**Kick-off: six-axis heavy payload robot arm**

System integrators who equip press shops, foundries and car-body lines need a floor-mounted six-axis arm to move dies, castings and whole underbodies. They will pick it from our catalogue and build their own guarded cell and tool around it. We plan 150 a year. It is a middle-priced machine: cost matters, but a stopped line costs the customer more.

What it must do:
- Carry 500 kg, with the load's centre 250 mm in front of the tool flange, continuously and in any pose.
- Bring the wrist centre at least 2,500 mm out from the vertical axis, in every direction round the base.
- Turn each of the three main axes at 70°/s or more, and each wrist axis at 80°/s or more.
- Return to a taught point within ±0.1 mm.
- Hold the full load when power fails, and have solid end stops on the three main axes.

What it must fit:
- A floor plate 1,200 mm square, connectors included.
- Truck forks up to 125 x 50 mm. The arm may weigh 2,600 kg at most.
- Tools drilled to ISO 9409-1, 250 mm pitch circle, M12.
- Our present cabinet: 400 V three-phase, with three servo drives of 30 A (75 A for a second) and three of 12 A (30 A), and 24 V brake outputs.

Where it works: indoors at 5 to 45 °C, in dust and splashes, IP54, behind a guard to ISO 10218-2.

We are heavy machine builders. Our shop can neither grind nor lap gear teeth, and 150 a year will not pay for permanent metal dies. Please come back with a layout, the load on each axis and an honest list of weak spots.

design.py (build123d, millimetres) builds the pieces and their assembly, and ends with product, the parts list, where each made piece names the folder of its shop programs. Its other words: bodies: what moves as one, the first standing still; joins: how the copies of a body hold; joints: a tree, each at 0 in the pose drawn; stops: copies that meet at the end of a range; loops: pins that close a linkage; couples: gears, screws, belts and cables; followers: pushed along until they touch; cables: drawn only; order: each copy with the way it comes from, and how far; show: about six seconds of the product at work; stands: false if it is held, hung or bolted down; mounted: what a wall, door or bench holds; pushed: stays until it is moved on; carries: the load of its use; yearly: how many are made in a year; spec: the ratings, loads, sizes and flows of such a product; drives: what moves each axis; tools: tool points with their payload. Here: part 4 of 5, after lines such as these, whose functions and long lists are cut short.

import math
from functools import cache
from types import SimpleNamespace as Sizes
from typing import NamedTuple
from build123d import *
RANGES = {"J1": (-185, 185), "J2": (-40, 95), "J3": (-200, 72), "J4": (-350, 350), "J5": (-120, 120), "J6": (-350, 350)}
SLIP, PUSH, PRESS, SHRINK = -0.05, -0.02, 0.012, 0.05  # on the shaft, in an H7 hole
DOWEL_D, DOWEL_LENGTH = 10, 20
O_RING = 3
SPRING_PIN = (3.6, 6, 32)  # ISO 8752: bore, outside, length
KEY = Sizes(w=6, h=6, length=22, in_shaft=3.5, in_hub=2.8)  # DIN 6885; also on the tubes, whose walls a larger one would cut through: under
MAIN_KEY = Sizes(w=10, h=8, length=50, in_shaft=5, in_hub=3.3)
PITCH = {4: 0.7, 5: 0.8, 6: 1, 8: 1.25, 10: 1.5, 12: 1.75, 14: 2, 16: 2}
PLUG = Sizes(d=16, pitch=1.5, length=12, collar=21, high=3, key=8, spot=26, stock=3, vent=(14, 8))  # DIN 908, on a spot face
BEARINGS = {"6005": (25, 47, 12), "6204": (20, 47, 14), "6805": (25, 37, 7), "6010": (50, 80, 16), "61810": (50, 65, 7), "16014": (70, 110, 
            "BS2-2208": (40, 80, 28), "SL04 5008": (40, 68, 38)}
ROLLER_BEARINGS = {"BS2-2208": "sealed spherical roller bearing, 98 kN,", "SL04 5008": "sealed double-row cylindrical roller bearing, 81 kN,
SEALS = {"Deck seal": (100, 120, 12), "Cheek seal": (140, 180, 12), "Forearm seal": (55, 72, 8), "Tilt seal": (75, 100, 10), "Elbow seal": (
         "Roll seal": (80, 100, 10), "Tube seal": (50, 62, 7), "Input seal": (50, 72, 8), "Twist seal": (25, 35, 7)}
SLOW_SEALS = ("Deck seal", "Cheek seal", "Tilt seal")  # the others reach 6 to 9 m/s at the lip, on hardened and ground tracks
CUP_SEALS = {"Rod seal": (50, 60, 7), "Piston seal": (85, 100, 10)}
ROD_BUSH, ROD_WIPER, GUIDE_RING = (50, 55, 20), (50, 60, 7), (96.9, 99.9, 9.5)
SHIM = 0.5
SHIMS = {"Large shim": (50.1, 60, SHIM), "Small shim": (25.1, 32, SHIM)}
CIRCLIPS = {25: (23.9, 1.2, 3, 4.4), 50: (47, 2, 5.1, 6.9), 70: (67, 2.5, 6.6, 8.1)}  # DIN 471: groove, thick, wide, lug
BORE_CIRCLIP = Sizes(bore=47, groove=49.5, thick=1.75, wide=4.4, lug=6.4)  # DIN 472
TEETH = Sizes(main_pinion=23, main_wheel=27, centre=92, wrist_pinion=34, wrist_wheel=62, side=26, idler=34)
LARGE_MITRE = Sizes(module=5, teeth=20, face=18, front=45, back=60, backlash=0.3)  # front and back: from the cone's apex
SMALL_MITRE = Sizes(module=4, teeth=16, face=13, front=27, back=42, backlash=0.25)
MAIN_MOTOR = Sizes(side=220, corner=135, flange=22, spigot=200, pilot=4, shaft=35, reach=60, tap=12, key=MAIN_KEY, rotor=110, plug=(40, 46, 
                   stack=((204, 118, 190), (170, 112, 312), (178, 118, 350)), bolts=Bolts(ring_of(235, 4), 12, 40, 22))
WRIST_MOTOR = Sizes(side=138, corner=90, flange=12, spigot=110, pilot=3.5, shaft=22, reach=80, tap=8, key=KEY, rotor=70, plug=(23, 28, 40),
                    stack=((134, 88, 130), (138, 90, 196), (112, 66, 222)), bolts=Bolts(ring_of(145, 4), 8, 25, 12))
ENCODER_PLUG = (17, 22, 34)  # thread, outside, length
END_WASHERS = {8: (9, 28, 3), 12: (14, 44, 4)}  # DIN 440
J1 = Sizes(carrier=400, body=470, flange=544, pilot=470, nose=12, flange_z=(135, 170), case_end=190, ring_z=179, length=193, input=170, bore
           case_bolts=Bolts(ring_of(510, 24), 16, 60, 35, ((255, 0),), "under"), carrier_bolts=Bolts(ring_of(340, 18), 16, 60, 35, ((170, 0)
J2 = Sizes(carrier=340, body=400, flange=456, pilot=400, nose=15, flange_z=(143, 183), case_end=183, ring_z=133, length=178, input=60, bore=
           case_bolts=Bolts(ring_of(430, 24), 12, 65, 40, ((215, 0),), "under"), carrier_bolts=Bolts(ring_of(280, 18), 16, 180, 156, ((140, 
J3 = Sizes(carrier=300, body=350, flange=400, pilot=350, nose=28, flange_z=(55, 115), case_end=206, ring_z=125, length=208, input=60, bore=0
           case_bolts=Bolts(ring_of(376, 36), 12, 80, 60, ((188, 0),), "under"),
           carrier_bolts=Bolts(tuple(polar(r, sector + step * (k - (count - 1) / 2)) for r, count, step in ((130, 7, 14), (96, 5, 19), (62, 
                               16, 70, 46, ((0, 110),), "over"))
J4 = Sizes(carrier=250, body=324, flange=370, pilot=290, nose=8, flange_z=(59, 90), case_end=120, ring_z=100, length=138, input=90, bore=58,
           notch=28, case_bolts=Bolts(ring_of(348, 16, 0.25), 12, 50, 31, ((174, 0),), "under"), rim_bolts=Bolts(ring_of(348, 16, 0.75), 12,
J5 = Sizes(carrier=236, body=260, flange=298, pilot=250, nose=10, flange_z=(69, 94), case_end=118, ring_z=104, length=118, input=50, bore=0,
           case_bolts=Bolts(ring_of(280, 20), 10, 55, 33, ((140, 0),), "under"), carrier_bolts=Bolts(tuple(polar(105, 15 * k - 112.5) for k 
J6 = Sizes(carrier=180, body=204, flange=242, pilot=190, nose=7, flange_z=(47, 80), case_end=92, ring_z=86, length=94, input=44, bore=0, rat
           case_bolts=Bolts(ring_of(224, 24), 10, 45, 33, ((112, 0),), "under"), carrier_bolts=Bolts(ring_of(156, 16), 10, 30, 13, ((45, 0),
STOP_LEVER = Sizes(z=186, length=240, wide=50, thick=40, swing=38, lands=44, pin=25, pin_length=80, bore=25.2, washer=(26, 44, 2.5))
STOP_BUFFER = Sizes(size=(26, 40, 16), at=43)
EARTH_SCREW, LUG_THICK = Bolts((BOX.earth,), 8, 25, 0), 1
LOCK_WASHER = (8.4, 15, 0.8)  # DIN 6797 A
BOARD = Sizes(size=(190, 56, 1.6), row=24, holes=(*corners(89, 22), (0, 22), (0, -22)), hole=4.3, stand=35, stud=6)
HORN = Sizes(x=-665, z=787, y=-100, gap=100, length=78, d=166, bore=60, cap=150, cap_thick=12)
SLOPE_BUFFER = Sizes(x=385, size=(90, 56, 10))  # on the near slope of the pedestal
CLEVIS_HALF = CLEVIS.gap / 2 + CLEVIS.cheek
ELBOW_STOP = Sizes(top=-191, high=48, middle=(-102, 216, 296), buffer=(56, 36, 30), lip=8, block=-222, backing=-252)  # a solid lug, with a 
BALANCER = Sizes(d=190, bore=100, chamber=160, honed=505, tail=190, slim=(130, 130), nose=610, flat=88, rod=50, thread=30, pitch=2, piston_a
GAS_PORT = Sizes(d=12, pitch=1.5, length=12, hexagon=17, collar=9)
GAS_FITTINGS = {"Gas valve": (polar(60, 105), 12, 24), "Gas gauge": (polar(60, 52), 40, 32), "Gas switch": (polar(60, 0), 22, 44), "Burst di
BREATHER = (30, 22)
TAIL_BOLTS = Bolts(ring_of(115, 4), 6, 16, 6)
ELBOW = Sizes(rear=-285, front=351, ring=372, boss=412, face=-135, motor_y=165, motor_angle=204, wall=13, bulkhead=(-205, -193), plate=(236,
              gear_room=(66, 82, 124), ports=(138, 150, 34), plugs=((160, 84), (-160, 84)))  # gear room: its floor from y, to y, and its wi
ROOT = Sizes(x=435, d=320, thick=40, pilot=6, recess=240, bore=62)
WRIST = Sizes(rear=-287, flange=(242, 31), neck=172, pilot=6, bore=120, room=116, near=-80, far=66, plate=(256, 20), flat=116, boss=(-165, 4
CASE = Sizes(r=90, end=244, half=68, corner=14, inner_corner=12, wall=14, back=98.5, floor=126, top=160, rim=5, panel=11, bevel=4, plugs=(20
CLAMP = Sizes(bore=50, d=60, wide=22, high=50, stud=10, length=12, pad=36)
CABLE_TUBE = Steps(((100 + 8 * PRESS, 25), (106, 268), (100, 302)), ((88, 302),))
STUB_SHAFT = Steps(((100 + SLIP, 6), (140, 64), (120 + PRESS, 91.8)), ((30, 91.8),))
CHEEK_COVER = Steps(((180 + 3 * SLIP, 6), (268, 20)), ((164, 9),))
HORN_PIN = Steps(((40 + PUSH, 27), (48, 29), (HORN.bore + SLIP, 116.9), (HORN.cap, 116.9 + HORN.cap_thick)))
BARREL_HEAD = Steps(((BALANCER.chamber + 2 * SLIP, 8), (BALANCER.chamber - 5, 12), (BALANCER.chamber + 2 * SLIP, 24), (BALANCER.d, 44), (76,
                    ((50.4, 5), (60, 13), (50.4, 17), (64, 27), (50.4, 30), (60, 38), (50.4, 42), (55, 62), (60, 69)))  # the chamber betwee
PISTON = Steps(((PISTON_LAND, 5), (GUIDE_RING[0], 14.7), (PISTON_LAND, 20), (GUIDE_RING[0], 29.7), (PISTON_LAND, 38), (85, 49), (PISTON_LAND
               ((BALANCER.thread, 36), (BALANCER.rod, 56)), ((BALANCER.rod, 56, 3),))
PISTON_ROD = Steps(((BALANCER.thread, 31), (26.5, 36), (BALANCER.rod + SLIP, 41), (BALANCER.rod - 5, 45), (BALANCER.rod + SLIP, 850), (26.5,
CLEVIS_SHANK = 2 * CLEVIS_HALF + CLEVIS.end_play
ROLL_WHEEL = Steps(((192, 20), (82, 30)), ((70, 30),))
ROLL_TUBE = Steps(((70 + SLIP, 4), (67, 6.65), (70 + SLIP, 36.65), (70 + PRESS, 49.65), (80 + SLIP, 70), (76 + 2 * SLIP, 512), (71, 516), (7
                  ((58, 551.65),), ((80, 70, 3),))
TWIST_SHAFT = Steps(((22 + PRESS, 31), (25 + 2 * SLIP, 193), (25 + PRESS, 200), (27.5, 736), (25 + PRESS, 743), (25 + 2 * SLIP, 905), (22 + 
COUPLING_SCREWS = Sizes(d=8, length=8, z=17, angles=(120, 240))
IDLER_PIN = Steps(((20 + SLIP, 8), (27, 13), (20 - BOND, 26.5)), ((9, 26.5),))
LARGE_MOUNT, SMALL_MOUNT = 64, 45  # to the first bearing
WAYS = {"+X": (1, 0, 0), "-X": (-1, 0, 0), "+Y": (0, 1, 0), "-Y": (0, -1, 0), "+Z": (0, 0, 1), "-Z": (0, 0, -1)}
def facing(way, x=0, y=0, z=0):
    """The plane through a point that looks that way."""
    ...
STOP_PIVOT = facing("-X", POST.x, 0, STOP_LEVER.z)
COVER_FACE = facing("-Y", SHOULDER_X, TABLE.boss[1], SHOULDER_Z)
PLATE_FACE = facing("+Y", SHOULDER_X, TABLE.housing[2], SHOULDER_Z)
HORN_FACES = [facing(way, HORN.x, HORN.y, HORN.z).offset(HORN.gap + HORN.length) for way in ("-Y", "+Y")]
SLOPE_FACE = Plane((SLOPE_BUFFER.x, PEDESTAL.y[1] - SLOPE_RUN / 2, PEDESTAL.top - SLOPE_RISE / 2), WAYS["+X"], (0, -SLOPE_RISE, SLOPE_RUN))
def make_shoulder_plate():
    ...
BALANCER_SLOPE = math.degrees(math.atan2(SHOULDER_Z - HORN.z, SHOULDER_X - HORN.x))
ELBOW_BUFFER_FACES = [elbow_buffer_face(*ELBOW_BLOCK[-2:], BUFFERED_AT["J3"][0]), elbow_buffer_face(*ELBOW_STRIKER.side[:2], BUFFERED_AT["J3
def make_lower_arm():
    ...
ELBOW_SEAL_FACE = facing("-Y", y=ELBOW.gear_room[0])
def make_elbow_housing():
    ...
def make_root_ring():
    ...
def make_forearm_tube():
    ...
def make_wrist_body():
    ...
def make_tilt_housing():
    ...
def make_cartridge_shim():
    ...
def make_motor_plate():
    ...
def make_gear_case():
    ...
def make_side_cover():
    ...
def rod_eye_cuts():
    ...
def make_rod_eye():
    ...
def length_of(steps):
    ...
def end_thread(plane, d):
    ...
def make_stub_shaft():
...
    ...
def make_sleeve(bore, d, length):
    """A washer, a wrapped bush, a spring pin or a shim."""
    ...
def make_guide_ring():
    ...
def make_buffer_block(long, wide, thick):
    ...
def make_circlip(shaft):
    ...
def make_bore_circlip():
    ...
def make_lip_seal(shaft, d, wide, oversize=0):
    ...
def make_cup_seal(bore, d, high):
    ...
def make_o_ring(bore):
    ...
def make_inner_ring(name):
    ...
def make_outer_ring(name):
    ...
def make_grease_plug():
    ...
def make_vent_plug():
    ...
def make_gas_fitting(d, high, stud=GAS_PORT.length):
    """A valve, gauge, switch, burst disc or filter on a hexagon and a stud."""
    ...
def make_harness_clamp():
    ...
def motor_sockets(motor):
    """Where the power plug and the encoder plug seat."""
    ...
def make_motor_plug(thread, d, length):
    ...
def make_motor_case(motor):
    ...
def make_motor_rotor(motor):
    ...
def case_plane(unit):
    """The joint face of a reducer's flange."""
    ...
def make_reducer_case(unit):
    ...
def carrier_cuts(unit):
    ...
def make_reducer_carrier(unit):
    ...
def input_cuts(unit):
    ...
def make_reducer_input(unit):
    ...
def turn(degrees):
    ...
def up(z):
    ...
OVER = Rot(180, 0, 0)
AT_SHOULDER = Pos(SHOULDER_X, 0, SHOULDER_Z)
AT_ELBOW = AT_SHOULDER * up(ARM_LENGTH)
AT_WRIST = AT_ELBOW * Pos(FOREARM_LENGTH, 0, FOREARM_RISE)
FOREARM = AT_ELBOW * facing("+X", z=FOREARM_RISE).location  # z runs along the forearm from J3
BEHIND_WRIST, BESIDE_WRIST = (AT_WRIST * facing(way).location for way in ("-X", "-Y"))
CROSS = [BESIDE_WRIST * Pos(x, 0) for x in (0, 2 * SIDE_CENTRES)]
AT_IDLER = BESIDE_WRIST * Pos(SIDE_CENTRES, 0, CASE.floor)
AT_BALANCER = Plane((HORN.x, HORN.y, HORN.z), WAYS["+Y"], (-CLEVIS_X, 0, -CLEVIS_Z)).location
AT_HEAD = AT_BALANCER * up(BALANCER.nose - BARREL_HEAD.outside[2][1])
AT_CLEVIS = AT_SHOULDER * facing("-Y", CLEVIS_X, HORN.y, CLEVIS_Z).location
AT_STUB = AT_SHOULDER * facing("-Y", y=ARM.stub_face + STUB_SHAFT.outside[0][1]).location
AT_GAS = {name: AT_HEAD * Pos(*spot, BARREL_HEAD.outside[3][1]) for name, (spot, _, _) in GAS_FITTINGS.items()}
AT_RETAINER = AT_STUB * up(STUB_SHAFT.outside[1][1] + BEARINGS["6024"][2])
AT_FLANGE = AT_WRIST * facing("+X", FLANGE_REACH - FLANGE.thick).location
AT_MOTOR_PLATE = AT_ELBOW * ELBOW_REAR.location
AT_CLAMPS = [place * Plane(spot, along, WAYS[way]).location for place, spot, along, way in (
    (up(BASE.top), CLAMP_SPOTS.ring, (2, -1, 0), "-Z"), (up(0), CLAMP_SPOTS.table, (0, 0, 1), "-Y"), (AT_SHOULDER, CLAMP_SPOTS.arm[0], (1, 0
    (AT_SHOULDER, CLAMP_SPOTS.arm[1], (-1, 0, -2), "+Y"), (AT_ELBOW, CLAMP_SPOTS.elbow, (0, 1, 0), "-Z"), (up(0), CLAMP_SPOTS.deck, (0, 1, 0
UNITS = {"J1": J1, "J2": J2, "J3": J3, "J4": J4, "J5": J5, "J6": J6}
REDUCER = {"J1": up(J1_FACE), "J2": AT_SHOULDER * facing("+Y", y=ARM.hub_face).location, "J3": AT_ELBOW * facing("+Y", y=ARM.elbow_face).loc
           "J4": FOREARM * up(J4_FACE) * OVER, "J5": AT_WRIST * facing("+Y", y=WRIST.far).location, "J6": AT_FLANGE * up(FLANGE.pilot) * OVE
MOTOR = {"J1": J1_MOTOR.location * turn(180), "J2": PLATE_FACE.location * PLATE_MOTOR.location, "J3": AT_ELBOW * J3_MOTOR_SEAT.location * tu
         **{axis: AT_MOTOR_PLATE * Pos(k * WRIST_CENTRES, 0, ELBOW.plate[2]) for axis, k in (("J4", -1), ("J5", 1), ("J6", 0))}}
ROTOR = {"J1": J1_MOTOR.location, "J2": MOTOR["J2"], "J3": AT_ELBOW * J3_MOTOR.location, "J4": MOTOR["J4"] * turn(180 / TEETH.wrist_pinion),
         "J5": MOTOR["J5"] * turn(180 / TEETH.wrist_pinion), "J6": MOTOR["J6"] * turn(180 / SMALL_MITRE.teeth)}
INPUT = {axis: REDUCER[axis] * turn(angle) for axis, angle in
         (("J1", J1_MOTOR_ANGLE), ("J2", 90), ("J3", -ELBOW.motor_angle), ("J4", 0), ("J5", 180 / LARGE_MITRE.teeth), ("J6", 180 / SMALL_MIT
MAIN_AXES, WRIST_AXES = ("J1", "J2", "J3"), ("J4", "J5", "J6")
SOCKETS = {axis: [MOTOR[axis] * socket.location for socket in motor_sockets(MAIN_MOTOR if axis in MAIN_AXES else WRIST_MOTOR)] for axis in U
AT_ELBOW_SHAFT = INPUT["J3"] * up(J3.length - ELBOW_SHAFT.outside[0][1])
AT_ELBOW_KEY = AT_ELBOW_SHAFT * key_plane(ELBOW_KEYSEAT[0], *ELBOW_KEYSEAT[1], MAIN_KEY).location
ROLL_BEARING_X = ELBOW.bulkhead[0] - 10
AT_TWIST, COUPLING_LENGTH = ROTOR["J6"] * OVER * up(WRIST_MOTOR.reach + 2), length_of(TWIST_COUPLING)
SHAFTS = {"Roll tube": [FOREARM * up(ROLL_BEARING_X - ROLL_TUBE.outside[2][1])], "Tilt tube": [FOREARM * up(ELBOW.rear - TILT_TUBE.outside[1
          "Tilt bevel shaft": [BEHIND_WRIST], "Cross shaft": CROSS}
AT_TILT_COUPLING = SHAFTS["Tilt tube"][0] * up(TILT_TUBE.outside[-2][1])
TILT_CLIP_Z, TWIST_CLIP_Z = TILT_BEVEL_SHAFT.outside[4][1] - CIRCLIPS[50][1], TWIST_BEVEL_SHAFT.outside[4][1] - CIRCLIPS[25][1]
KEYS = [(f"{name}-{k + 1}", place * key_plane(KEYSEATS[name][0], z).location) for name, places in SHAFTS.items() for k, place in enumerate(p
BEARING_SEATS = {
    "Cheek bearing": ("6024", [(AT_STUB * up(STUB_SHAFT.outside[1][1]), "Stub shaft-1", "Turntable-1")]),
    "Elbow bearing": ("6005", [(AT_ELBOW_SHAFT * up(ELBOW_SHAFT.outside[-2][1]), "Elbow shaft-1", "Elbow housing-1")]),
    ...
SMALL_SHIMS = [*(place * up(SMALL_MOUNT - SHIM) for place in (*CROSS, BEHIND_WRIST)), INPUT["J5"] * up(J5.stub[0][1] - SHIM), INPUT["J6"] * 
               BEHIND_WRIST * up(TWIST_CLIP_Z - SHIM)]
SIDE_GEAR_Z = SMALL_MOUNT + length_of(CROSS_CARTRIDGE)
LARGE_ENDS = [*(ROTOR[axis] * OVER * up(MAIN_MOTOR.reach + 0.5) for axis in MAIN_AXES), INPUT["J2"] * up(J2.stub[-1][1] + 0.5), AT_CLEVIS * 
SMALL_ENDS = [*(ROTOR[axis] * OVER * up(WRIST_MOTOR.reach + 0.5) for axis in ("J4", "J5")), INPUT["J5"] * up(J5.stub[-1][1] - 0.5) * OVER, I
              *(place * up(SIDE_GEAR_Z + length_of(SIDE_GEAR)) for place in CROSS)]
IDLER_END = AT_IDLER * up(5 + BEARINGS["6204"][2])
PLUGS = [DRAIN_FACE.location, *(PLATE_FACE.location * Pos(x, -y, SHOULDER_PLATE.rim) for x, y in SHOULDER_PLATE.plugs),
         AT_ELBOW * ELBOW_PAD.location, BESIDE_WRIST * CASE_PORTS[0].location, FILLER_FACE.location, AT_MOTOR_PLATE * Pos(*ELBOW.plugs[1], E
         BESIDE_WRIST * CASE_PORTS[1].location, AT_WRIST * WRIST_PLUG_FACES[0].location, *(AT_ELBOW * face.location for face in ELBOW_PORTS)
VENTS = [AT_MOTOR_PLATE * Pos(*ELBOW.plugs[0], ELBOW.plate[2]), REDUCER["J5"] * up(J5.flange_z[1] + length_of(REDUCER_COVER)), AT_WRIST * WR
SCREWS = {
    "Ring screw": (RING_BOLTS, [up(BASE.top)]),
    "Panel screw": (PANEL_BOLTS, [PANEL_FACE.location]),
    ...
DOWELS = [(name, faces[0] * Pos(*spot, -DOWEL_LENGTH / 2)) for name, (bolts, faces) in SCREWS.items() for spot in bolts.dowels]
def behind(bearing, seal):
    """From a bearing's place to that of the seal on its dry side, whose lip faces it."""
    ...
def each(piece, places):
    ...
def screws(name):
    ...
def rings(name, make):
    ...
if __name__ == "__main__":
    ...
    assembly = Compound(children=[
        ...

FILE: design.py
        SLOPE_FACE.location * OVER * make_buffer_block(*SLOPE_BUFFER.size),  # Slope buffer-1
        PLATE_FACE.location * make_shoulder_plate(),  # Shoulder plate-1
        AT_STUB * make_stub_shaft(),  # Stub shaft-1
        AT_STUB * up(STUB_SHAFT.outside[1][1] - 14) * make_lip_seal(*SEALS["Cheek seal"]),  # Cheek seal-1
        AT_RETAINER * make_bearing_retainer(),  # Bearing retainer-1
        COVER_FACE.location * up(-CHEEK_COVER.outside[0][1]) * make_cheek_cover(),  # Cheek cover-1
        COVER_FACE.location * up(length_of(CHEEK_COVER) - CHEEK_COVER.outside[0][1]) * make_grub_screw(10, 10),  # Grease hole screw-1
        *each(make_horn_pin(), [face.location * up(HORN.cap_thick - length_of(HORN_PIN)) for face in HORN_FACES]),  # Horn pin
        AT_BALANCER * up(-BALANCER.tail) * make_barrel(),  # Barrel-1
        AT_BALANCER * OVER * up(BALANCER.tail) * make_barrel_cap(),  # Barrel cap-1
        AT_BALANCER * OVER * up(BALANCER.tail + TAIL_BOLTS.grip) * make_gas_fitting(*BREATHER, TAIL_BOLTS.grip),  # Breather-1
        AT_HEAD * make_barrel_head(),  # Barrel head-1
        AT_HEAD * up(BARREL_HEAD.outside[0][1] + 2) * make_o_ring(BALANCER.chamber - 5),  # Head O-ring-1
        *each(make_cup_seal(*CUP_SEALS["Rod seal"]), [AT_HEAD * up(BARREL_HEAD.inside[k][1]) * OVER for k in (1, 5)]),  # Rod seal
        AT_HEAD * up(BARREL_HEAD.inside[-3][1]) * make_sleeve(*ROD_BUSH),  # Rod bush-1
        AT_HEAD * up(BARREL_HEAD.inside[-2][1]) * make_lip_seal(*ROD_WIPER),  # Rod wiper-1
        AT_GAS["Gas valve"] * make_gas_fitting(*GAS_FITTINGS["Gas valve"][1:]),  # Gas valve-1
        AT_GAS["Gas gauge"] * make_gas_fitting(*GAS_FITTINGS["Gas gauge"][1:]),  # Gas gauge-1
        AT_GAS["Gas switch"] * make_gas_fitting(*GAS_FITTINGS["Gas switch"][1:]),  # Gas switch-1
        AT_GAS["Burst disc"] * make_gas_fitting(*GAS_FITTINGS["Burst disc"][1:]),  # Burst disc-1
        AT_BALANCER * up(BALANCER.piston_at) * make_piston(),  # Piston-1
        AT_BALANCER * up(BALANCER.piston_at + PISTON.outside[4][1]) * make_cup_seal(*CUP_SEALS["Piston seal"]),  # Piston seal-1
        *each(make_guide_ring(), [AT_BALANCER * up(BALANCER.piston_at + PISTON.outside[k][1]) for k in (0, 2)]),  # Guide ring
        AT_BALANCER * up(BALANCER.piston_at) * make_piston_rod(),  # Piston rod-1
        AT_BALANCER * up(BALANCER.piston_at + PISTON_ROD.outside[2][1] + 2) * make_o_ring(BALANCER.rod - 5),  # Piston O-ring-1
        AT_CLEVIS * turn(180 + BALANCER_SLOPE) * up(-BALANCER.eye[1] / 2) * make_rod_eye(),  # Rod eye-1
        AT_CLEVIS * up(CLEVIS_HALF - CLEVIS_SHANK) * make_clevis_pin(),  # Clevis pin-1
        AT_SHOULDER * make_lower_arm(),  # Lower arm-1
        *each(make_buffer_block(*ELBOW_STOP.buffer), [AT_SHOULDER * face.location for face in ELBOW_BUFFER_FACES]),  # Elbow buffer
        AT_ELBOW * make_elbow_housing(),  # Elbow housing-1
        AT_ELBOW * ELBOW_SEAL_FACE.location * OVER * make_lip_seal(*SEALS["Elbow seal"]),  # Elbow seal-1
        FOREARM * up(ROLL_BEARING_X) * behind("16014", "Roll seal") * make_lip_seal(*SEALS["Roll seal"]),  # Roll seal-1
        AT_MOTOR_PLATE * make_motor_plate(),  # Motor plate-1
        MOTOR["J6"] * OVER * up(WRIST_MOTOR.pilot + 0.5) * make_lip_seal(*SEALS["Tube seal"]),  # Tube seal-1
        *each(make_motor_case(MAIN_MOTOR), [MOTOR[axis] for axis in MAIN_AXES]),  # Main motor
        *each(make_motor_rotor(MAIN_MOTOR), [ROTOR[axis] for axis in MAIN_AXES]),  # Main rotor
        *each(make_main_pinion(), [ROTOR[axis] * OVER * up(MAIN_MOTOR.pilot) for axis in MAIN_AXES]),  # Main pinion
        INPUT["J2"] * up(J2.stub[0][1]) * make_main_wheel(),  # Main wheel-1
        AT_ELBOW_SHAFT * make_elbow_shaft(),  # Elbow shaft-1
        AT_ELBOW_KEY * make_key(MAIN_KEY),  # Elbow key-1
        *each(make_motor_case(WRIST_MOTOR), [MOTOR[axis] for axis in WRIST_AXES]),  # Wrist motor
        *each(make_motor_rotor(WRIST_MOTOR), [ROTOR[axis] for axis in WRIST_AXES]),  # Wrist rotor
        *each(make_wrist_pinion(), [SMALL_ENDS[0] * OVER, ROTOR["J5"] * OVER * up(WRIST_MOTOR.pilot)]),  # Wrist pinion
        *each(make_motor_plug(*MAIN_MOTOR.plug), [SOCKETS[axis][0] for axis in MAIN_AXES]),  # Main power plug
        *each(make_motor_plug(*WRIST_MOTOR.plug), [SOCKETS[axis][0] for axis in WRIST_AXES]),  # Wrist power plug
        *each(make_motor_plug(*ENCODER_PLUG), [SOCKETS[axis][1] for axis in UNITS]),  # Encoder plug
        *each(make_roll_tube(), SHAFTS["Roll tube"]),  # Roll tube
        FOREARM * up(ROLL_BEARING_X - length_of(ROLL_WHEEL)) * make_roll_wheel(),  # Roll wheel-1
        FOREARM * up(ROLL_BEARING_X - length_of(ROLL_WHEEL)) * OVER * make_circlip(70),  # Roll circlip-1
        SHAFTS["Roll tube"][0] * up(ROLL_TUBE.outside[-4][1] + 2) * make_o_ring(ROLL_TUBE.outside[-3][0]),  # Roll O-ring-1
        *each(make_tilt_tube(), SHAFTS["Tilt tube"]),  # Tilt tube
        FOREARM * up(ELBOW.rear) * make_tilt_wheel(),  # Tilt wheel-1
        AT_TILT_COUPLING * make_tilt_coupling(),  # Tilt coupling-1
        *each(make_grub_screw(COUPLING_SCREWS.d, COUPLING_SCREWS.length), [AT_TILT_COUPLING * face.location for face in COUPLING_FACES]),  # Coupling screw
        AT_TWIST * make_twist_shaft(),  # Twist shaft-1

        AT_TWIST * up(TWIST_SHAFT.outside[0][1] - COUPLING_LENGTH) * make_twist_coupling(),  # Twist coupling-1
        AT_TWIST * up(TWIST_SHAFT.outside[-2][1] + COUPLING_LENGTH) * OVER * make_spline_coupling(),  # Spline coupling-1
        *each(make_sleeve(*SPRING_PIN), [AT_TWIST * facing("+Y", y=-SPRING_PIN[2] / 2, z=z).location for z in TWIST_PINS]),  # Spring pin
        FOREARM * up(ROOT.x) * make_root_ring(),  # Root ring-1
        FOREARM * up(ROOT.x + ROOT.thick - ROOT.pilot) * OVER * make_lip_seal(*SEALS["Forearm seal"]),  # Forearm seal-1
        FOREARM * up(ROOT.x + ROOT.thick) * make_forearm_tube(),  # Forearm tube-1
        AT_WRIST * make_wrist_body(),  # Wrist body-1
        BEHIND_WRIST * up(LARGE_MOUNT) * make_input_cartridge(),  # Input cartridge-1
        BEHIND_WRIST * up(WRIST.pilot - WRIST.rear) * make_cartridge_shim(),  # Cartridge shim-1
        BEHIND_WRIST * up(LARGE_MOUNT) * behind("6010", "Input seal") * make_lip_seal(*SEALS["Input seal"]),  # Input seal-1
        BEHIND_WRIST * up(LARGE_MITRE.front) * behind("6805", "Twist seal") * make_lip_seal(*SEALS["Twist seal"], SHRINK),  # Twist seal-1
        *each(make_tilt_bevel_shaft(), SHAFTS["Tilt bevel shaft"]),  # Tilt bevel shaft
        BEHIND_WRIST * up(TILT_CLIP_Z) * make_circlip(50),  # Tilt circlip-1
        BEHIND_WRIST * turn(180 / SMALL_MITRE.teeth) * make_twist_bevel_shaft(),  # Twist bevel shaft-1
        BEHIND_WRIST * up(TWIST_CLIP_Z) * make_circlip(25),  # Twist circlip-1
        INPUT["J5"] * up(-WRIST.far) * make_tilt_bevel(),  # Tilt bevel-1
        SMALL_ENDS[3] * OVER * up(-SMALL_MITRE.front) * make_twist_bevel(),  # Twist bevel-1
        BEHIND_WRIST * up(TILT_CLIP_Z - SHIM) * make_sleeve(*SHIMS["Large shim"]),  # Large shim-1
        *each(make_sleeve(*SHIMS["Small shim"]), SMALL_SHIMS),  # Small shim
        *each(make_cross_cartridge(), [place * up(SMALL_MOUNT) for place in CROSS]),  # Cross cartridge
        *each(make_cross_shaft(), CROSS),  # Cross shaft
        *each(make_spacer(), [place * up(SMALL_MOUNT + BEARINGS["6005"][2]) for place in CROSS]),  # Spacer
        *each(make_side_gear(), [place * up(SIDE_GEAR_Z) for place in CROSS]),  # Side gear
        AT_IDLER * up(2) * turn(180 / TEETH.idler) * make_idler(),  # Idler-1
        IDLER_END * make_bore_circlip(),  # Idler circlip-1
        AT_IDLER * up(-IDLER_PIN.outside[0][1]) * make_idler_pin(),  # Idler pin-1
        AT_WRIST * make_tilt_housing(),  # Tilt housing-1
        REDUCER["J5"] * up(J5.flange_z[1]) * make_reducer_cover(),  # Reducer cover-1
        BESIDE_WRIST * make_gear_case(),  # Gear case-1
        BESIDE_WRIST * up(CASE.back + 1.5) * make_lip_seal(*SEALS["Tilt seal"]),  # Tilt seal-1
        BESIDE_WRIST * up(CASE.top) * make_side_cover(),  # Side cover-1
        AT_FLANGE * make_tool_flange(),  # Tool flange-1
        REDUCER["J1"] * make_reducer_case(J1),  # J1 reducer case-1
        REDUCER["J1"] * make_reducer_carrier(J1),  # J1 reducer carrier-1
        INPUT["J1"] * make_reducer_input(J1),  # J1 reducer input-1
        REDUCER["J1"] * up(J1.ring_z) * make_o_ring(J1.pilot - 5),  # J1 O-ring-1
        *screws("J1 case screw"),  # J1 case screw
        *screws("J1 carrier screw"),  # J1 carrier screw
        REDUCER["J2"] * make_reducer_case(J2),  # J2 reducer case-1
        REDUCER["J2"] * make_reducer_carrier(J2),  # J2 reducer carrier-1
        INPUT["J2"] * make_reducer_input(J2),  # J2 reducer input-1
        REDUCER["J2"] * up(J2.ring_z) * make_o_ring(J2.pilot - 5),  # J2 O-ring-1
        *screws("J2 case screw"),  # J2 case screw
        *screws("J2 carrier screw"),  # J2 carrier screw
        REDUCER["J3"] * make_reducer_case(J3),  # J3 reducer case-1
        REDUCER["J3"] * make_reducer_carrier(J3),  # J3 reducer carrier-1
        INPUT["J3"] * make_reducer_input(J3),  # J3 reducer input-1
        REDUCER["J3"] * up(J3.ring_z) * make_o_ring(J3.pilot - 5),  # J3 O-ring-1
        *screws("J3 case screw"),  # J3 case screw
        *screws("J3 carrier screw"),  # J3 carrier screw
        REDUCER["J4"] * make_reducer_case(J4),  # J4 reducer case-1
        REDUCER["J4"] * make_reducer_carrier(J4),  # J4 reducer carrier-1
        INPUT["J4"] * make_reducer_input(J4),  # J4 reducer input-1
        REDUCER["J4"] * up(J4.ring_z) * make_o_ring(J4.pilot - 5),  # J4 O-ring-1
        *screws("J4 case screw"),  # J4 case screw
        *screws("J4 rim screw"),  # J4 rim screw
        *screws("J4 carrier screw"),  # J4 carrier screw
        REDUCER["J5"] * make_reducer_case(J5),  # J5 reducer case-1
        REDUCER["J5"] * make_reducer_carrier(J5),  # J5 reducer carrier-1
        INPUT["J5"] * make_reducer_input(J5),  # J5 reducer input-1
        REDUCER["J5"] * up(J5.ring_z) * make_o_ring(J5.pilot - 5),  # J5 O-ring-1
        *screws("J5 case screw"),  # J5 case screw
        *screws("J5 carrier screw"),  # J5 carrier screw
        REDUCER["J6"] * make_reducer_case(J6),  # J6 reducer case-1
        REDUCER["J6"] * make_reducer_carrier(J6),  # J6 reducer carrier-1
        INPUT["J6"] * make_reducer_input(J6),  # J6 reducer input-1
        REDUCER["J6"] * up(J6.ring_z) * make_o_ring(J6.pilot - 5),  # J6 O-ring-1
        *screws("J6 case screw"),  # J6 case screw
        *screws("J6 carrier screw"),  # J6 carrier screw
        *rings("Cheek bearing", make_inner_ring),  # Cheek bearing inner
        *rings("Cheek bearing", make_outer_ring),  # Cheek bearing outer
        *rings("Elbow bearing", make_inner_ring),  # Elbow bearing inner
        *rings("Elbow bearing", make_outer_ring),  # Elbow bearing outer
        *rings("Roll bearing", make_inner_ring),  # Roll bearing inner
        *rings("Roll bearing", make_outer_ring),  # Roll bearing outer
        *rings("Tube bearing", make_inner_ring),  # Tube bearing inner
        *rings("Tube bearing", make_outer_ring),  # Tube bearing outer
        *rings("Steady bearing", make_inner_ring),  # Steady bearing inner
        *rings("Steady bearing", make_outer_ring),  # Steady bearing outer
        *rings("Input bearing", make_inner_ring),  # Input bearing inner
        *rings("Input bearing", make_outer_ring),  # Input bearing outer
        *rings("Twist bearing", make_inner_ring),  # Twist bearing inner
        *rings("Twist bearing", make_outer_ring),  # Twist bearing outer
        *rings("Cross bearing", make_inner_ring),  # Cross bearing inner
        *rings("Cross bearing", make_outer_ring),  # Cross bearing outer
        *rings("Tilt bearing", make_inner_ring),  # Tilt bearing inner
        *rings("Tilt bearing", make_outer_ring),  # Tilt bearing outer
        *rings("Idler bearing", make_inner_ring),  # Idler bearing inner
        *rings("Idler bearing", make_outer_ring),  # Idler bearing outer
        *rings("Trunnion bearing", make_inner_ring),  # Trunnion bearing inner
        *rings("Trunnion bearing", make_outer_ring),  # Trunnion bearing outer
        *rings("Eye bearing", make_inner_ring),  # Eye bearing inner
        *rings("Eye bearing", make_outer_ring),  # Eye bearing outer
        *screws("Ring screw"),  # Ring screw
        *screws("Panel screw"),  # Panel screw
        *screws("Entry screw"),  # Entry screw
        *screws("Connector screw"),  # Connector screw
        *screws("Board screw"),  # Board screw
        *screws("Centre gear screw"),  # Centre gear screw
        *screws("Buffer screw"),  # Buffer screw
        *screws("Shoulder plate screw"),  # Shoulder plate screw
        *screws("Stub screw"),  # Stub screw
        *screws("Cheek cover screw"),  # Cheek cover screw
        *screws("Horn screw"),  # Horn screw
        *screws("Barrel head screw"),  # Barrel head screw
        *screws("Barrel cap screw"),  # Barrel cap screw
        *screws("Retainer screw"),  # Retainer screw
        *screws("Earth screw"),  # Earth screw
        *screws("Motor plate screw"),  # Motor plate screw
        *screws("Main motor screw"),  # Main motor screw
        *screws("Wrist motor screw"),  # Wrist motor screw
        *screws("Root screw"),  # Root screw
        *screws("Neck screw"),  # Neck screw
        *screws("Input cartridge screw"),  # Input cartridge screw
        *screws("Cross cartridge screw"),  # Cross cartridge screw
        *screws("Gear case screw"),  # Gear case screw
        *screws("Side cover screw"),  # Side cover screw
        *screws("Large end screw"),  # Large end screw
        *screws("Small end screw"),  # Small end screw
        *screws("Idler screw"),  # Idler screw
        *each(make_sleeve(*END_WASHERS[12]), LARGE_ENDS),  # Large end washer
        *each(make_sleeve(*END_WASHERS[8]), [*SMALL_ENDS, IDLER_END]),  # Small end washer
        *each(make_key(), [place for _, place in KEYS]),  # Key
        *each(make_dowel(), [place for _, place in DOWELS]),  # Dowel
        *each(make_grease_plug(), PLUGS),  # Grease plug
        *each(make_vent_plug(), VENTS),  # Vent plug
        *each(make_harness_clamp(), AT_CLAMPS),  # Harness clamp
    ])


# ======== The product
GREY, BLACK, DARK, PRIMER = "#c3ced3 paint", "#242425 paint", "#3c3c3d paint", "#8b897f paint"
ON_DARK = ("Ring", "Panel", "Earth", "Cheek", "Horn", "Barrel", "Main motor", "Wrist motor", "J6 carrier")
IRON, C45, ALLOY, GEAR_STEEL, MILD, ALUMINIUM = "ductile iron", "steel C45", "alloy steel 42CrMo4", "case-hardening steel 16MnCr5", "mild steel S235", "aluminium 6061-T6"
# N m of rated torque and of tilt on the main bearings, which bear twice that in a stop; kg of case, carrier and input
REDUCER_RATINGS = ((8800, 44000, 56, 108, 16), (14400, 20000, 46.5, 102.5, 4), (12800, 15000, 39, 95.5, 4), (4900, 11000, 20, 33, 4.2), (3700, 7000, 7, 30, 2), (1800, 4000, 5.5, 15, 1.3))


def thread(male, d, pitch, start, end):
    return {"male": male, "d": d, "pitch": pitch, "from": list(start), "to": list(end)}


def threads_of(cuts):
    return [thread(False, cut.d, cut.pitch or PITCH[cut.d], cut.plane.from_local_coords((*spot, 0)), cut.plane.from_local_coords((*spot, -cut.depth)))
            for cut in cuts if cut.kind == "tap" for spot in cut.spots]


def made(name, material, finish="steel", threads=()):
    return {name: {"folder": name.lower().replace(" ", "_"), "material": material, "finish": finish, **({"threads": threads} if threads else {})}}


def bought(name, sold_as, material, finish, grams, threads=()):
    return {name: {"bought": sold_as, "material": material, "finish": finish, "grams": grams, **({"threads": threads} if threads else {})}}


def sizes_text(sizes):
    return " x ".join(map(str, sizes))


def rod_thread(male, z0, z1):
    return thread(male, BALANCER.thread, BALANCER.pitch, (0, 0, z0), (0, 0, z1))


def all_pieces():
    pieces = made("Base", IRON, BLACK) | made("Slew ring", IRON, DARK) | made("Turntable", IRON, GREY) | made("Shoulder plate", "aluminium A356", GREY)
    for name in ("Lower arm", "Elbow housing", "Root ring", "Forearm tube", "Wrist body", "Tilt housing"):
        pieces |= made(name, IRON, GREY)
    pieces["Lower arm"]["inside"] = PRIMER
    for name in ("Motor plate", "Gear case", "Side cover"):
        pieces |= made(name, ALUMINIUM, GREY)
    pieces |= made("Reducer cover", "aluminium 7075-T6", GREY) | made("Bearing retainer", MILD)  # the cover bears the heads of the reducer's screws
    for name in ("Centre gear", "Main pinion", "Main wheel", "Elbow shaft", "Wrist pinion", "Roll wheel", "Tilt wheel", "Side gear", "Idler",
                 "Tilt bevel shaft", "Twist bevel shaft", "Cross shaft", "Tilt bevel", "Twist bevel"):
        pieces |= made(name, GEAR_STEEL)
    for name in ("Cable tube", "Stub shaft", "Roll tube", "Tilt tube", "Tilt coupling", "Input cartridge", "Cross cartridge", "Spacer", "Idler pin"):
        pieces |= made(name, C45)
    for name in ("Twist shaft", "Twist coupling", "Spline coupling"):
        pieces |= made(name, ALLOY)
    pieces |= made("Clevis pin", ALLOY, "blackened steel") | made("Horn pin", ALLOY, DARK) | made("Cheek cover", C45, DARK) | made("Tool flange", ALLOY, "nickel steel")
    pieces |= made("Connector plate", MILD, BLACK) | made("Buffer plate", MILD, DARK) | made("Buffer pad", "rubber NBR", "#8c877c plastic") | made("Encoder board", "FR4", "green plastic")
    pieces |= made("Panel gasket", "rubber NBR", "black rubber") | made("Cartridge shim", "steel DC01")
    pieces |= made("Barrel", "structural steel S355", BLACK) | made("Barrel cap", MILD, BLACK) | made("Barrel head", C45, BLACK) | made("Stop lever", ALLOY, BLACK)
    pieces |= made("Piston", "cast iron", "cast iron", [rod_thread(False, 0, PISTON.inside[0][1])]) | made("Rod eye", C45, GREY, threads_of(rod_eye_cuts()))
    pieces |= made("Piston rod", C45, "chrome", [rod_thread(True, 0, PISTON_ROD.outside[0][1]), rod_thread(True, PISTON_ROD.outside[-2][1], length_of(PISTON_ROD))])

    for (axis, unit), (torque, tilt, case, carrier, shaft) in zip(UNITS.items(), REDUCER_RATINGS):
        sealing = "sealed at both ends and filled with grease" if axis in ("J3", "J4") else "sealed at the output"
        sold_as = f"cycloidal reducer{', hollow' if unit.bore else ''}, {torque} N m, {unit.ratio} to 1, with main bearings for {tilt} N m of tilt, {sealing}"
        pieces |= bought(f"{axis} reducer case", sold_as, "steel", DARK if unit is J1 else GREY, 1000 * case)
        pieces |= bought(f"{axis} reducer carrier", sold_as, "steel", "blackened steel", 1000 * carrier, threads_of(carrier_cuts(unit)))
        pieces |= bought(f"{axis} reducer input", sold_as, "steel", "steel", 1000 * shaft, threads_of(input_cuts(unit)))
        pieces[f"{axis} O-ring"] = {"bought": f"ORING {unit.pilot - 5}x{O_RING}"}
    for name, motor, rating, kilos, amps in (("Main", MAIN_MOTOR, "11 kW, 70 N m at 1500 rpm, 175 at peak, 3600 rpm at most, with 160 N m", 50, 70),
                                             ("Wrist", WRIST_MOTOR, "4 kW, 17 N m at 2250 rpm, 43 at peak, 5000 rpm at most, with 22 N m", 14, 30)):
        sold_as = f"AC servo motor 400 V {rating} spring brake 24 V, shaft seal, thermal sensor, and absolute encoder for 3 V back-up"
        sockets = [thread(True, plug[0], 1, plane.origin, plane.offset(10).origin) for plane, plug in zip(motor_sockets(motor), (motor.plug, ENCODER_PLUG))]
        pieces |= bought(f"{name} motor", sold_as, "steel", "#161616 paint", 700 * kilos, sockets)
        pieces |= bought(f"{name} rotor", sold_as, "steel", "steel", 300 * kilos, threads_of([end_thread(facing("-Z", z=-motor.reach), motor.tap)]))
        pieces |= bought(f"{name} power plug", f"keyed motor plug M{motor.plug[0]}, 630 V {amps} A, with brake pins", "zinc", "#161616 paint", 5 * motor.plug[0],
                         [thread(False, motor.plug[0], 1, (0, 0, 0), (0, 0, 11))])
    pieces |= bought("Encoder plug", "keyed encoder plug M17, 6 pins", "zinc", "#161616 paint", 45, [thread(False, ENCODER_PLUG[0], 1, (0, 0, 0), (0, 0, 11))])
    pieces |= bought("Power connector", "heavy-duty bulkhead connector 24B, five two-pole modules 1000 V 70 A, a brake module, and earth", "aluminium", DARK, 620)
    pieces |= bought("Wrist power connector", "heavy-duty bulkhead connector 16B, three three-pole modules 690 V 40 A, a brake module, and earth", "aluminium", DARK, 420)
    pieces |= bought("Signal connector", "heavy-duty bulkhead connector 10B, 42 signal contacts", "aluminium", DARK, 280)
    pieces |= bought("Stop pin", f"hardened oversize dowel pin {STOP_LEVER.pin + SHRINK:g} x {STOP_LEVER.pin_length}, with air flat and puller thread", "bearing steel 100Cr6", "blackened steel", 303)
    pieces |= bought("Stop washer", f"thrust washer {sizes_text(STOP_LEVER.washer)}, bronze", "phosphor bronze", "bronze", 22)
    pieces |= bought("Cable entry", "split cable entry frame, size 24, IP66, with its gasket and ten slit grommets that grip the cables", "PA6-GF30 V0", "black plastic", 190)
    for shape in ("elbow", "nipple"):
        pieces |= bought(f"Drain {shape}", f"hose {shape} M16x1.5, for a hose of 10 bore", "steel", "zinc steel", 90, [thread(True, PLUG.d, PLUG.pitch, (0, 0, 0), (0, 0, -PLUG.length))])
    pieces |= bought("Earth lug", "crimp ring lug for 6 mm2, M8", "copper", "zinc steel", 3) | {"Earth nut": {"bought": f"ISO4032 M{EARTH_SCREW.d}"}}
    pieces |= bought("Earth lock washer", f"toothed lock washer DIN 6797 A, {sizes_text(LOCK_WASHER)}", "spring steel", "zinc steel", 0.6)
    pieces |= bought("Grommet", f"rubber tube-end grommet for a {CABLE_TUBE.inside[0][0]} bore", "rubber", "black rubber", 26)
    pieces |= bought("Spring pin", f"spring pin ISO 8752 {sizes_text(SPRING_PIN[1:])}", "spring steel", "blackened steel", 4.4)
    pieces |= bought("Standoff", f"brass board pillar M4, {BOARD.stand} high, with a {BOARD.stud} stud", "brass", "brass", 7,
                     [thread(True, 4, PITCH[4], (0, 0, 0), (0, 0, -BOARD.stud)), thread(False, 4, PITCH[4], (0, 0, BOARD.stand), (0, 0, BOARD.stand - 8))])
    for name, (size, _) in BEARING_SEATS.items():
        (bore, d, wide), seals = BEARINGS[size], "-2RS" * name.startswith(("Roll", "Tube", "Input", "Twist", "Steady"))  # greased for life
        kind = f"{ROLLER_BEARINGS[size]} {size}" if size in ROLLER_BEARINGS else f"deep groove ball bearing {size}{seals} C3"
        kind += ", with O-rings in its outer ring against creep" * name.startswith("Steady")
        for ring, share in (("inner", 0.0015), ("outer", 0.0035)):
            pieces |= bought(f"{name} {ring}", f"{kind}, {sizes_text(BEARINGS[size])}", "bearing steel 100Cr6", "steel", round(share * (d * d - bore * bore) * wide))
    for name, sizes in SEALS.items():
        pieces |= bought(name, f"rotary shaft seal {sizes_text(sizes)}, type A, {'nbr' if name in SLOW_SEALS else 'fkm'}", "rubber", "black rubber", sizes[0] * 0.8)
    for name, sizes in CUP_SEALS.items():
        pieces |= bought(name, f"u-cup {name.lower()} {sizes_text(sizes)}, polyurethane 93 shore a, for gas, 400 bar", "rubber", "black rubber", sizes[0] / 4)
    for name, bore, grams in (("Head", BALANCER.chamber - 5, 4.2), ("Piston", BALANCER.rod - 5, 1.3)):
        pieces |= bought(f"{name} O-ring", f"O-ring {bore} x {O_RING}, polyurethane 92 shore a, for gas", "rubber", "black rubber", grams)
    pieces |= bought("Rod bush", f"wrapped composite bush {sizes_text(ROD_BUSH)}", "steel, bronze and PTFE", "bronze", 63)
    pieces |= bought("Rod wiper", f"press-in rod wiper {sizes_text(ROD_WIPER)}, nbr", "rubber", "black rubber", 14)
    pieces |= bought("Guide ring", f"split piston guide ring for a {BALANCER.bore} bore, {GUIDE_RING[2]} wide, bronze-filled PTFE", "PTFE", "bronze", 22)
    pieces["Guide ring"]["flexible"] = True
    for name, sold_as, grams in (("Gas valve", "nitrogen charging valve, with cap", 35), ("Gas gauge", "pressure gauge 40, 0 to 160 bar", 80), ("Burst disc", f"burst disc plug, {BALANCER.burst} bar", 30),
                                 ("Gas switch", f"pressure switch 24 V with keyed plug, opens under {BALANCER.low} bar", 90), ("Breather", "breather filter, 3 micron, water repellent", 40)):
        stud = TAIL_BOLTS.grip if name == "Breather" else GAS_PORT.length
        pieces |= bought(name, f"{sold_as}, M12x1.5 with seal", "steel", "blackened steel", grams, [thread(True, GAS_PORT.d, GAS_PORT.pitch, (0, 0, 0), (0, 0, -stud))])
    for name, sizes in SHIMS.items():
        pieces |= bought(name, f"shim washer {sizes_text(sizes)}", "steel", "steel", round(sizes[0] / 18, 1))
    for name, shaft, grams in (("Roll", 70, 22), ("Tilt", 50, 10), ("Twist", 25, 1.9)):
        pieces |= bought(f"{name} circlip", f"shaft circlip {shaft} x {CIRCLIPS[shaft][1]}", "spring steel", "blackened steel", grams)
        pieces[f"{name} circlip"]["flexible"] = True
    pieces |= bought("Idler circlip", f"bore circlip DIN 472 {BORE_CIRCLIP.bore} x {BORE_CIRCLIP.thick}", "spring steel", "blackened steel", 7)
    pieces["Idler circlip"]["flexible"] = True
    for name, d, grams in (("Large", 12, 43), ("Small", 8, 13)):
        pieces |= bought(f"{name} end washer", f"washer DIN 440, {sizes_text(END_WASHERS[d])}", "steel", "zinc steel", grams)
    for name, key, grams in (("Key", KEY, 6), ("Elbow key", MAIN_KEY, 30)):
        pieces |= bought(name, f"parallel key DIN6885 A {key.w} x {key.h} x {key.length}, steel C45", C45, "steel", grams)
    for name, sizes, grams in (("Stop", STOP_BUFFER.size, 20), ("Slope", SLOPE_BUFFER.size, 60), ("Elbow", ELBOW_STOP.buffer, 72)):
        pieces |= bought(f"{name} buffer", f"rubber buffer block {sizes_text(sizes)}, polyurethane 92 shore a", "rubber", "black rubber", grams)
    pieces |= bought("Grease plug", "screw plug DIN908 M16x1.5, steel, with captive seal", MILD, "zinc steel", 22, [thread(True, PLUG.d, PLUG.pitch, (0, 0, 0), (0, 0, -PLUG.length))])
    pieces |= bought("Vent plug", "vent valve plug M16x1.5, opens at 0.25 bar, with captive seal", MILD, "zinc steel", 28, [thread(True, PLUG.d, PLUG.pitch, (0, 0, 0), (0, 0, -PLUG.length))])
    pieces |= bought("Harness clamp", "hinged harness clamp 50, rubber lined, on an M10 stud", "steel", "black plastic", 110,
                     [thread(True, CLAMP.stud, PITCH[CLAMP.stud], (0, 0, 0), (0, 0, -CLAMP.length))])
    pieces |= {name: {"bought": f"ISO4762 M{bolts.d}x{bolts.length}", "finish": "blackened steel" if name.startswith(ON_DARK) else "steel"} for name, (bolts, _) in SCREWS.items()}
    return pieces | {"Dowel": {"bought": f"ISO2338 {DOWEL_D}x{DOWEL_LENGTH}"}, "Grease hole screw": {"bought": "ISO4026 M10x10", "finish": "blackened steel"},
                     "Coupling screw": {"bought": f"ISO4026 M{COUPLING_SCREWS.d}x{COUPLING_SCREWS.length}"}, "Roll O-ring": {"bought": f"ORING {ROLL_TUBE.outside[-3][0]}x{O_RING}"}}


def one(*names):
    return [f"{name}-1" for name in names]


def some(name, *numbers):
    return [f"{name}-{k}" for k in numbers]


def screw_set(name, *faces):
    """The screws of a pattern, on all its joint faces or on those numbered."""
    count = len(SCREWS[name][0].spots)
    return [f"{name}-{(face - 1) * count + k + 1}" for face in faces or range(1, len(SCREWS[name][1]) + 1) for k in range(count)]


def dowel_set(name):
    return [f"Dowel-{k + 1}" for k, (joint, _) in enumerate(DOWELS) if joint == name]


def fixings(*names):
    return [copy for name in names for copy in screw_set(f"{name} screw") + dowel_set(f"{name} screw")]


def keys_of(shaft):
    return [f"Key-{k + 1}" for k, (copy, _) in enumerate(KEYS) if copy == shaft]


def end_set(size, k):
    return [f"{size} end washer-{k}", f"{size} end screw-{k}"]


def motor_set(kind, *numbers):
    return [copy for k in numbers for copy in (f"{kind} motor-{k}", f"{kind} power plug-{k}", f"Encoder plug-{k + 3 * (kind == 'Wrist')}", *screw_set(f"{kind} motor screw", k))]


RING_SEATS = [[f"{name} {ring}-{k + 1}", seat] for name, (_, seats) in BEARING_SEATS.items() for k, (_, *pair) in enumerate(seats) for ring, seat in zip(("inner", "outer"), pair)]


def all_bodies():
    bodies = {
        "base": one("Base"),
        "turntable": [*one("Turntable", "J1 reducer case", "J1 O-ring", "Deck seal", "Buffer plate", "Slope buffer", "Shoulder plate", "J2 reducer case", "J2 O-ring", "Cheek seal", "Cheek cover",
                           "Grease hole screw"), *some("Buffer pad", 1, 2), *some("Horn pin", 1, 2), *some("Grease plug", 2, 3, 6), *some("Harness clamp", 2, 6), *motor_set("Main", 1, 2),
                      *fixings("J1 case", "J2 case", "Buffer", "Shoulder plate", "Cheek cover", "Horn")],
        "lower arm": [*one("Lower arm", "J2 reducer carrier", "J3 reducer carrier", "Stub shaft", "Bearing retainer", "Clevis pin"), *some("Elbow buffer", 1, 2), *some("Harness clamp", 3, 4), *end_set("Large", 5),
                      *some("Grommet", 3, 4), *fixings("J2 carrier", "J3 carrier", "Stub", "Retainer")],
        "elbow": [*one("Elbow housing", "Elbow seal", "Roll seal", "Motor plate", "Tube seal", "Vent plug", "J3 reducer case", "J3 O-ring", "J4 reducer case", "J4 O-ring"), *some("Grease plug", 4, 7, 10, 11), "Harness clamp-5",
                  *motor_set("Main", 3), *motor_set("Wrist", 1, 2, 3), *fixings("J3 case", "J4 case", "J4 rim", "Motor plate")],
        "forearm": [*one("Forearm tube", "Root ring", "Forearm seal", "Wrist body", "Input cartridge", "Cartridge shim", "Input seal", "Cross cartridge", "J4 reducer carrier", "J5 reducer carrier"), "Grease plug-9",
                    *fixings("J4 carrier", "J5 carrier", "Root", "Neck", "Input cartridge", "Cross cartridge")],
        "wrist": [*one("Tilt housing", "Gear case", "Side cover", "Tilt seal", "Reducer cover", "Idler pin", "J5 reducer case", "J5 O-ring", "J6 reducer case", "J6 O-ring"),
                  "Cross cartridge-2", *some("Grease plug", 5, 8), *some("Vent plug", 2, 3), "Small end washer-7", *fixings("J5 case", "J6 case", "Gear case", "Side cover", "Idler")],
        "flange": [*one("Tool flange", "J6 reducer carrier"), *fixings("J6 carrier")],
        "balancer barrel": [*one("Barrel", "Barrel cap", "Barrel head", "Head O-ring", "Rod seal", "Rod bush", "Rod wiper", "Breather", *GAS_FITTINGS), "Rod seal-2", *fixings("Barrel head", "Barrel cap")],
        "balancer rod": [*one("Piston rod", "Piston", "Piston seal", "Piston O-ring", "Rod eye"), *some("Guide ring", 1, 2)],
        "stop lever": one("Stop lever"),
        **{f"J{k} rotor": [f"Main rotor-{k}", f"Main pinion-{k}", *end_set("Large", k)] for k in (1, 2, 3)},
        **{f"J{k + 3} rotor": [f"Wrist rotor-{k}", f"Wrist pinion-{k}", *end_set("Small", k)] for k in (1, 2)},
        "J1 input": [*one("J1 reducer input", "Centre gear"), *fixings("Centre gear")],
        "J2 input": [*one("J2 reducer input", "Main wheel"), *end_set("Large", 4)],
        "J3 input": one("J3 reducer input", "Elbow shaft", "Elbow key"),
        "J4 input": one("J4 reducer input", "Roll tube", "Roll wheel", "Roll circlip", "Roll O-ring"),
        "J5 input": [*one("J5 reducer input", "Tilt bevel"), "Small shim-4", *end_set("Small", 3)],
        "J6 input": [*one("J6 reducer input", "Twist bevel"), "Small shim-5", *end_set("Small", 4)],
        "J5 shaft": [*one("Tilt tube", "Tilt wheel", "Tilt coupling", "Tilt bevel shaft", "Twist seal", "Large shim", "Tilt circlip"), *some("Coupling screw", 1, 2)],
        "J6 shaft": [*one("Twist shaft", "Twist bevel shaft", "Twist circlip", "Twist coupling", "Spline coupling"), *some("Spring pin", 1, 2), *some("Small shim", 3, 6), "Wrist rotor-3"],
        **{f"cross shaft {k}": [f"Cross shaft-{k}", f"Small shim-{k}", f"Spacer-{k}", f"Side gear-{k}", *end_set("Small", k + 4)] for k in (1, 2)},
        "idler": one("Idler", "Idler circlip"),
    }
    for copies in bodies.values():
        copies += [ring for ring, seat in RING_SEATS if seat in copies] + [key for shaft in copies for key in keys_of(shaft)]
    return bodies


DOWEL_HOSTS = {"Ring screw": "Base", "Centre gear screw": "J1 reducer input", "Shoulder plate screw": "Turntable", "Motor plate screw": "Elbow housing", "Root screw": "Root ring",
               "Neck screw": "Forearm tube", **{f"{axis} {part} screw": f"{axis} reducer {part}" for axis in UNITS for part in ("case", "carrier")}}


def ring_join(ring):
    """One ring of each bearing is tight: the inner on a shaft that turns, the outer round a pin. The other slides in with retaining compound,
    but the steady bearings grip by their O-rings, and the balancer's pins are only greased and pushed in, so that it comes off for resealing."""
    if ring.startswith("Steady") or ("outer" in ring) == ring.startswith(("Idler", "Trunnion", "Eye")):
        return "press"
    return None if ring.startswith(("Trunnion", "Eye")) else "glue"

# Keys, dowels, spring pins, bushes, seals and grommets are drawn at their nominal sizes; they grip by the oversize that they are sold with
JOINS = [*([ring, seat, ring_join(ring)] for ring, seat in RING_SEATS if ring_join(ring)), *([f"Key-{k + 1}", shaft, "press"] for k, (shaft, _) in enumerate(KEYS)),
         *([*one(a, b), "press"] for a, b in (("Cable tube", "Slew ring"), ("Deck seal", "Turntable"), ("Cheek seal", "Turntable"), ("Forearm seal", "Root ring"), ("Tilt seal", "Gear case"),
                                              ("Elbow seal", "Elbow housing"), ("Piston seal", "Piston"), ("Rod bush", "Barrel head"), ("Rod wiper", "Barrel head"),
                                              ("Tilt wheel", "Tilt tube"), ("Elbow key", "Elbow shaft"), ("Stop pin", "Base"),
                                              ("Roll seal", "Elbow housing"), ("Tube seal", "Motor plate"), ("Input seal", "Input cartridge"), ("Twist seal", "Tilt bevel shaft"),
                                              ("Twist coupling", "Twist shaft"), ("Spline coupling", "Twist shaft"), ("Spring pin", "Twist coupling"))),
         *([f"{name}-{k}", seat, "press"] for k in (1, 2) for name, seat in (("Rod seal", "Barrel head-1"), ("Spring pin", "Twist shaft-1"), ("Grommet", "Cable tube-1"))),
         ["Spring pin-2", "Spline coupling-1", "press"], ["Twist coupling-1", "Wrist rotor-3", "press"],
         *([grommet, "Lower arm-1", "press"] for grommet in some("Grommet", 3, 4)),
         *([f"Dowel-{k + 1}", f"{DOWEL_HOSTS[joint]}-1", "press"] for k, (joint, _) in enumerate(DOWELS)),
         *([buffer, "Base-1", "glue"] for buffer in some("Stop buffer", 1, 2)), ["Slope buffer-1", "Turntable-1", "glue"],
         ["Buffer pad-1", "Buffer plate-1", "glue"], ["Buffer pad-2", "Buffer pad-1", "glue"], *([buffer, "Lower arm-1", "glue"] for buffer in some("Elbow buffer", 1, 2))]


def axis_of(place):
    return list(Plane(place).z_dir)


def hinge(name, on, moves, place, way, span=None):
    return {"name": name, "type": "hinge", "on": on, "moves": moves, "at": list(place.position), "axis": list(WAYS[way]), **({"range": list(span)} if span else {})}


JOINTS = [
    *(hinge(axis, on, moves, place, way, RANGES[axis]) for axis, on, moves, place, way in (
        ("J1", "base", "turntable", REDUCER["J1"], "+Z"), ("J2", "turntable", "lower arm", AT_SHOULDER, "+Y"), ("J3", "lower arm", "elbow", AT_ELBOW, "+Y"),
        ("J4", "elbow", "forearm", REDUCER["J4"], "+X"), ("J5", "forearm", "wrist", AT_WRIST, "+Y"), ("J6", "wrist", "flange", REDUCER["J6"], "+X"))),
    *(hinge(body, on, body, place, way) for body, on, place, way in (
        ("J1 input", "turntable", INPUT["J1"], "+Z"), ("J1 rotor", "turntable", ROTOR["J1"], "+Z"), ("J2 input", "turntable", INPUT["J2"], "+Y"), ("J2 rotor", "turntable", ROTOR["J2"], "+Y"),
        ("J3 input", "elbow", INPUT["J3"], "+Y"), ("J3 rotor", "elbow", ROTOR["J3"], "+Y"), ("J4 input", "elbow", INPUT["J4"], "+X"), ("J4 rotor", "elbow", ROTOR["J4"], "+X"),
        ("J5 input", "wrist", INPUT["J5"], "+Y"), ("J5 shaft", "forearm", AT_WRIST, "+X"), ("J5 rotor", "elbow", ROTOR["J5"], "+X"),
        ("J6 input", "wrist", INPUT["J6"], "+X"), ("cross shaft 2", "wrist", CROSS[1], "+Y"), ("idler", "wrist", AT_IDLER, "+Y"),
        ("cross shaft 1", "forearm", CROSS[0], "+Y"), ("J6 shaft", "forearm", AT_WRIST, "+X"))),  # the J5 and J6 shafts also run in the elbow, on the axis of J4
    hinge("stop lever", "base", "stop lever", STOP_PIVOT.location, "+X", (0, 2 * STOP_LEVER.swing)),
    hinge("balancer swing", "turntable", "balancer barrel", AT_BALANCER, "+Y"),
    {"name": "balancer stroke", "type": "slide", "on": "balancer barrel", "moves": "balancer rod", "at": list(AT_HEAD.position), "axis": axis_of(AT_BALANCER)},
]


def mesh(follows, drive, ratio, follower, driver, **more):
    return {"follows": follows, "drive": drive, "ratio": ratio, "between": [follower, driver], **more}


# The wrist is coupled: the J5 motor also turns with J4, and the J6 motor with J4 and J5, and the controller adds these turns.
# Each couple gives the share of its own axis alone, and J6's drive names only J4
COUPLES = [
    *(mesh(f"{axis} input", axis, unit.ratio * (-1 if axis in ("J1", "J3", "J5") else 1), f"{axis} reducer input-1", f"{axis} reducer carrier-1", unit=True) for axis, unit in UNITS.items()),
    mesh("J1 rotor", "J1 input", -TEETH.centre / TEETH.main_pinion, "Main pinion-1", "Centre gear-1"),
    mesh("J2 rotor", "J2 input", -TEETH.main_wheel / TEETH.main_pinion, "Main pinion-2", "Main wheel-1"),
    mesh("J3 rotor", "J3 input", -TEETH.main_wheel / TEETH.main_pinion, "Main pinion-3", "Elbow shaft-1"),
    mesh("J4 rotor", "J4 input", -TEETH.wrist_wheel / TEETH.wrist_pinion, "Wrist pinion-1", "Roll wheel-1"),
    mesh("J5 shaft", "J5 input", (J5.ratio - 1) / J5.ratio, "Tilt bevel shaft-1", "Tilt bevel-1"),  # a mitre pair, 1 to 1; the input's turns are counted on the tilting case
    mesh("J5 rotor", "J5 shaft", -TEETH.wrist_wheel / TEETH.wrist_pinion, "Wrist pinion-2", "Tilt wheel-1"),
    mesh("cross shaft 2", "J6 input", 1, "Cross shaft-2", "Twist bevel-1"),
    mesh("idler", "cross shaft 2", -TEETH.side / TEETH.idler, "Idler-1", "Side gear-2"),
    mesh("cross shaft 1", "idler", -TEETH.idler / TEETH.side, "Side gear-1", "Idler-1"),
    mesh("J6 shaft", "cross shaft 1", -1, "Twist bevel shaft-1", "Cross shaft-1"),
]
# Motor torque x ratio x 0.8, but no more than the reducer's rating. With 500 kg at LOAD_REACH, weight asks up to 10,800 N m of J3 (58 of its motor's 70) and 3,200 of J4 and J5.
# It asks 28,200 of J2, of which the balancer leaves the drive 11,300 in the worst pose (55 of 70), and no more than its rating at the least gas that the switch passes.
# Starts and stops draw on the peak, which the drives' current limits set. J2's brake holds 41,300 N m, and so holds the loaded arm without any gas. The arm works behind a guard, as ISO 10218-2 asks.
DRIVES = [{"joint": axis, "by": [f"{kind} motor-{k}", f"{kind} rotor-{k}"], "rated": rated, "peak": peak, "speed": speed, "brake": True, **({"with": partner} if partner else {})}
          for axis, kind, k, rated, peak, speed, partner in (("J1", "Main", 1, 8800, 22000, 100, None), ("J2", "Main", 2, 14400, 27500, 80, None), ("J3", "Main", 3, 12800, 27000, 90, None),
                                                             ("J4", "Wrist", 1, 3500, 8900, 90, None), ("J5", "Wrist", 2, 3400, 8500, 100, "J4"), ("J6", "Wrist", 3, 1800, 4500, 163, "J4"))]


def put(copies, way=None, travel=0):
    copies = [copies] if isinstance(copies, str) else copies
    return {"put": copies, **({"from": list(WAYS.get(way, way) if isinstance(way, str) else way), "travel": travel} if way else {})}


def group(name, *steps):
    return {"group": name, "steps": list(steps)}


def drive_in(name, *faces):
    bolts, places = SCREWS[f"{name} screw"]
    return put(screw_set(f"{name} screw", *faces), axis_of(places[faces[0] - 1 if faces else 0]), bolts.length + 2)


def pin(name, way):
    return put(dowel_set(f"{name} screw"), way, 30)


def key_in(shaft):
    return put(keys_of(shaft), axis_of(next(place for copy, place in KEYS if copy == shaft)), 30)


def bearing(name, k=1):
    return [f"{name} bearing inner-{k}", f"{name} bearing outer-{k}"]


def shaft_end(size, k, way):
    return put(f"{size} end washer-{k}", way, 30), drive_in(f"{size} end", k)


def reducer_unit(axis, ring_way, *steps):
    """Its dowels are pressed in on the bench, with the anvil behind the flange and behind the carrier."""
    dowels = pin(f"{axis} case", axis_of(REDUCER[axis] * case_plane(UNITS[axis]).location * OVER)), pin(f"{axis} carrier", axis_of(REDUCER[axis] * OVER))
    return group(f"{axis} reducer", put(one(*(f"{axis} reducer {part}" for part in ("case", "carrier", "input")))), *dowels, put(f"{axis} O-ring-1", ring_way, 160), *steps)


def motor_in(kind, k, shaft_way, way):
    size = "Large" if kind == "Main" else "Small"
    return (group(f"{kind} motor {k}", put([f"{kind} motor-{k}", f"{kind} rotor-{k}"]), put(f"{kind} pinion-{k}", shaft_way, 90), *shaft_end(size, k, shaft_way)),
            put(f"@{kind} motor {k}", way, 600 if way == "+Z" else 120), drive_in(f"{kind} motor", k))
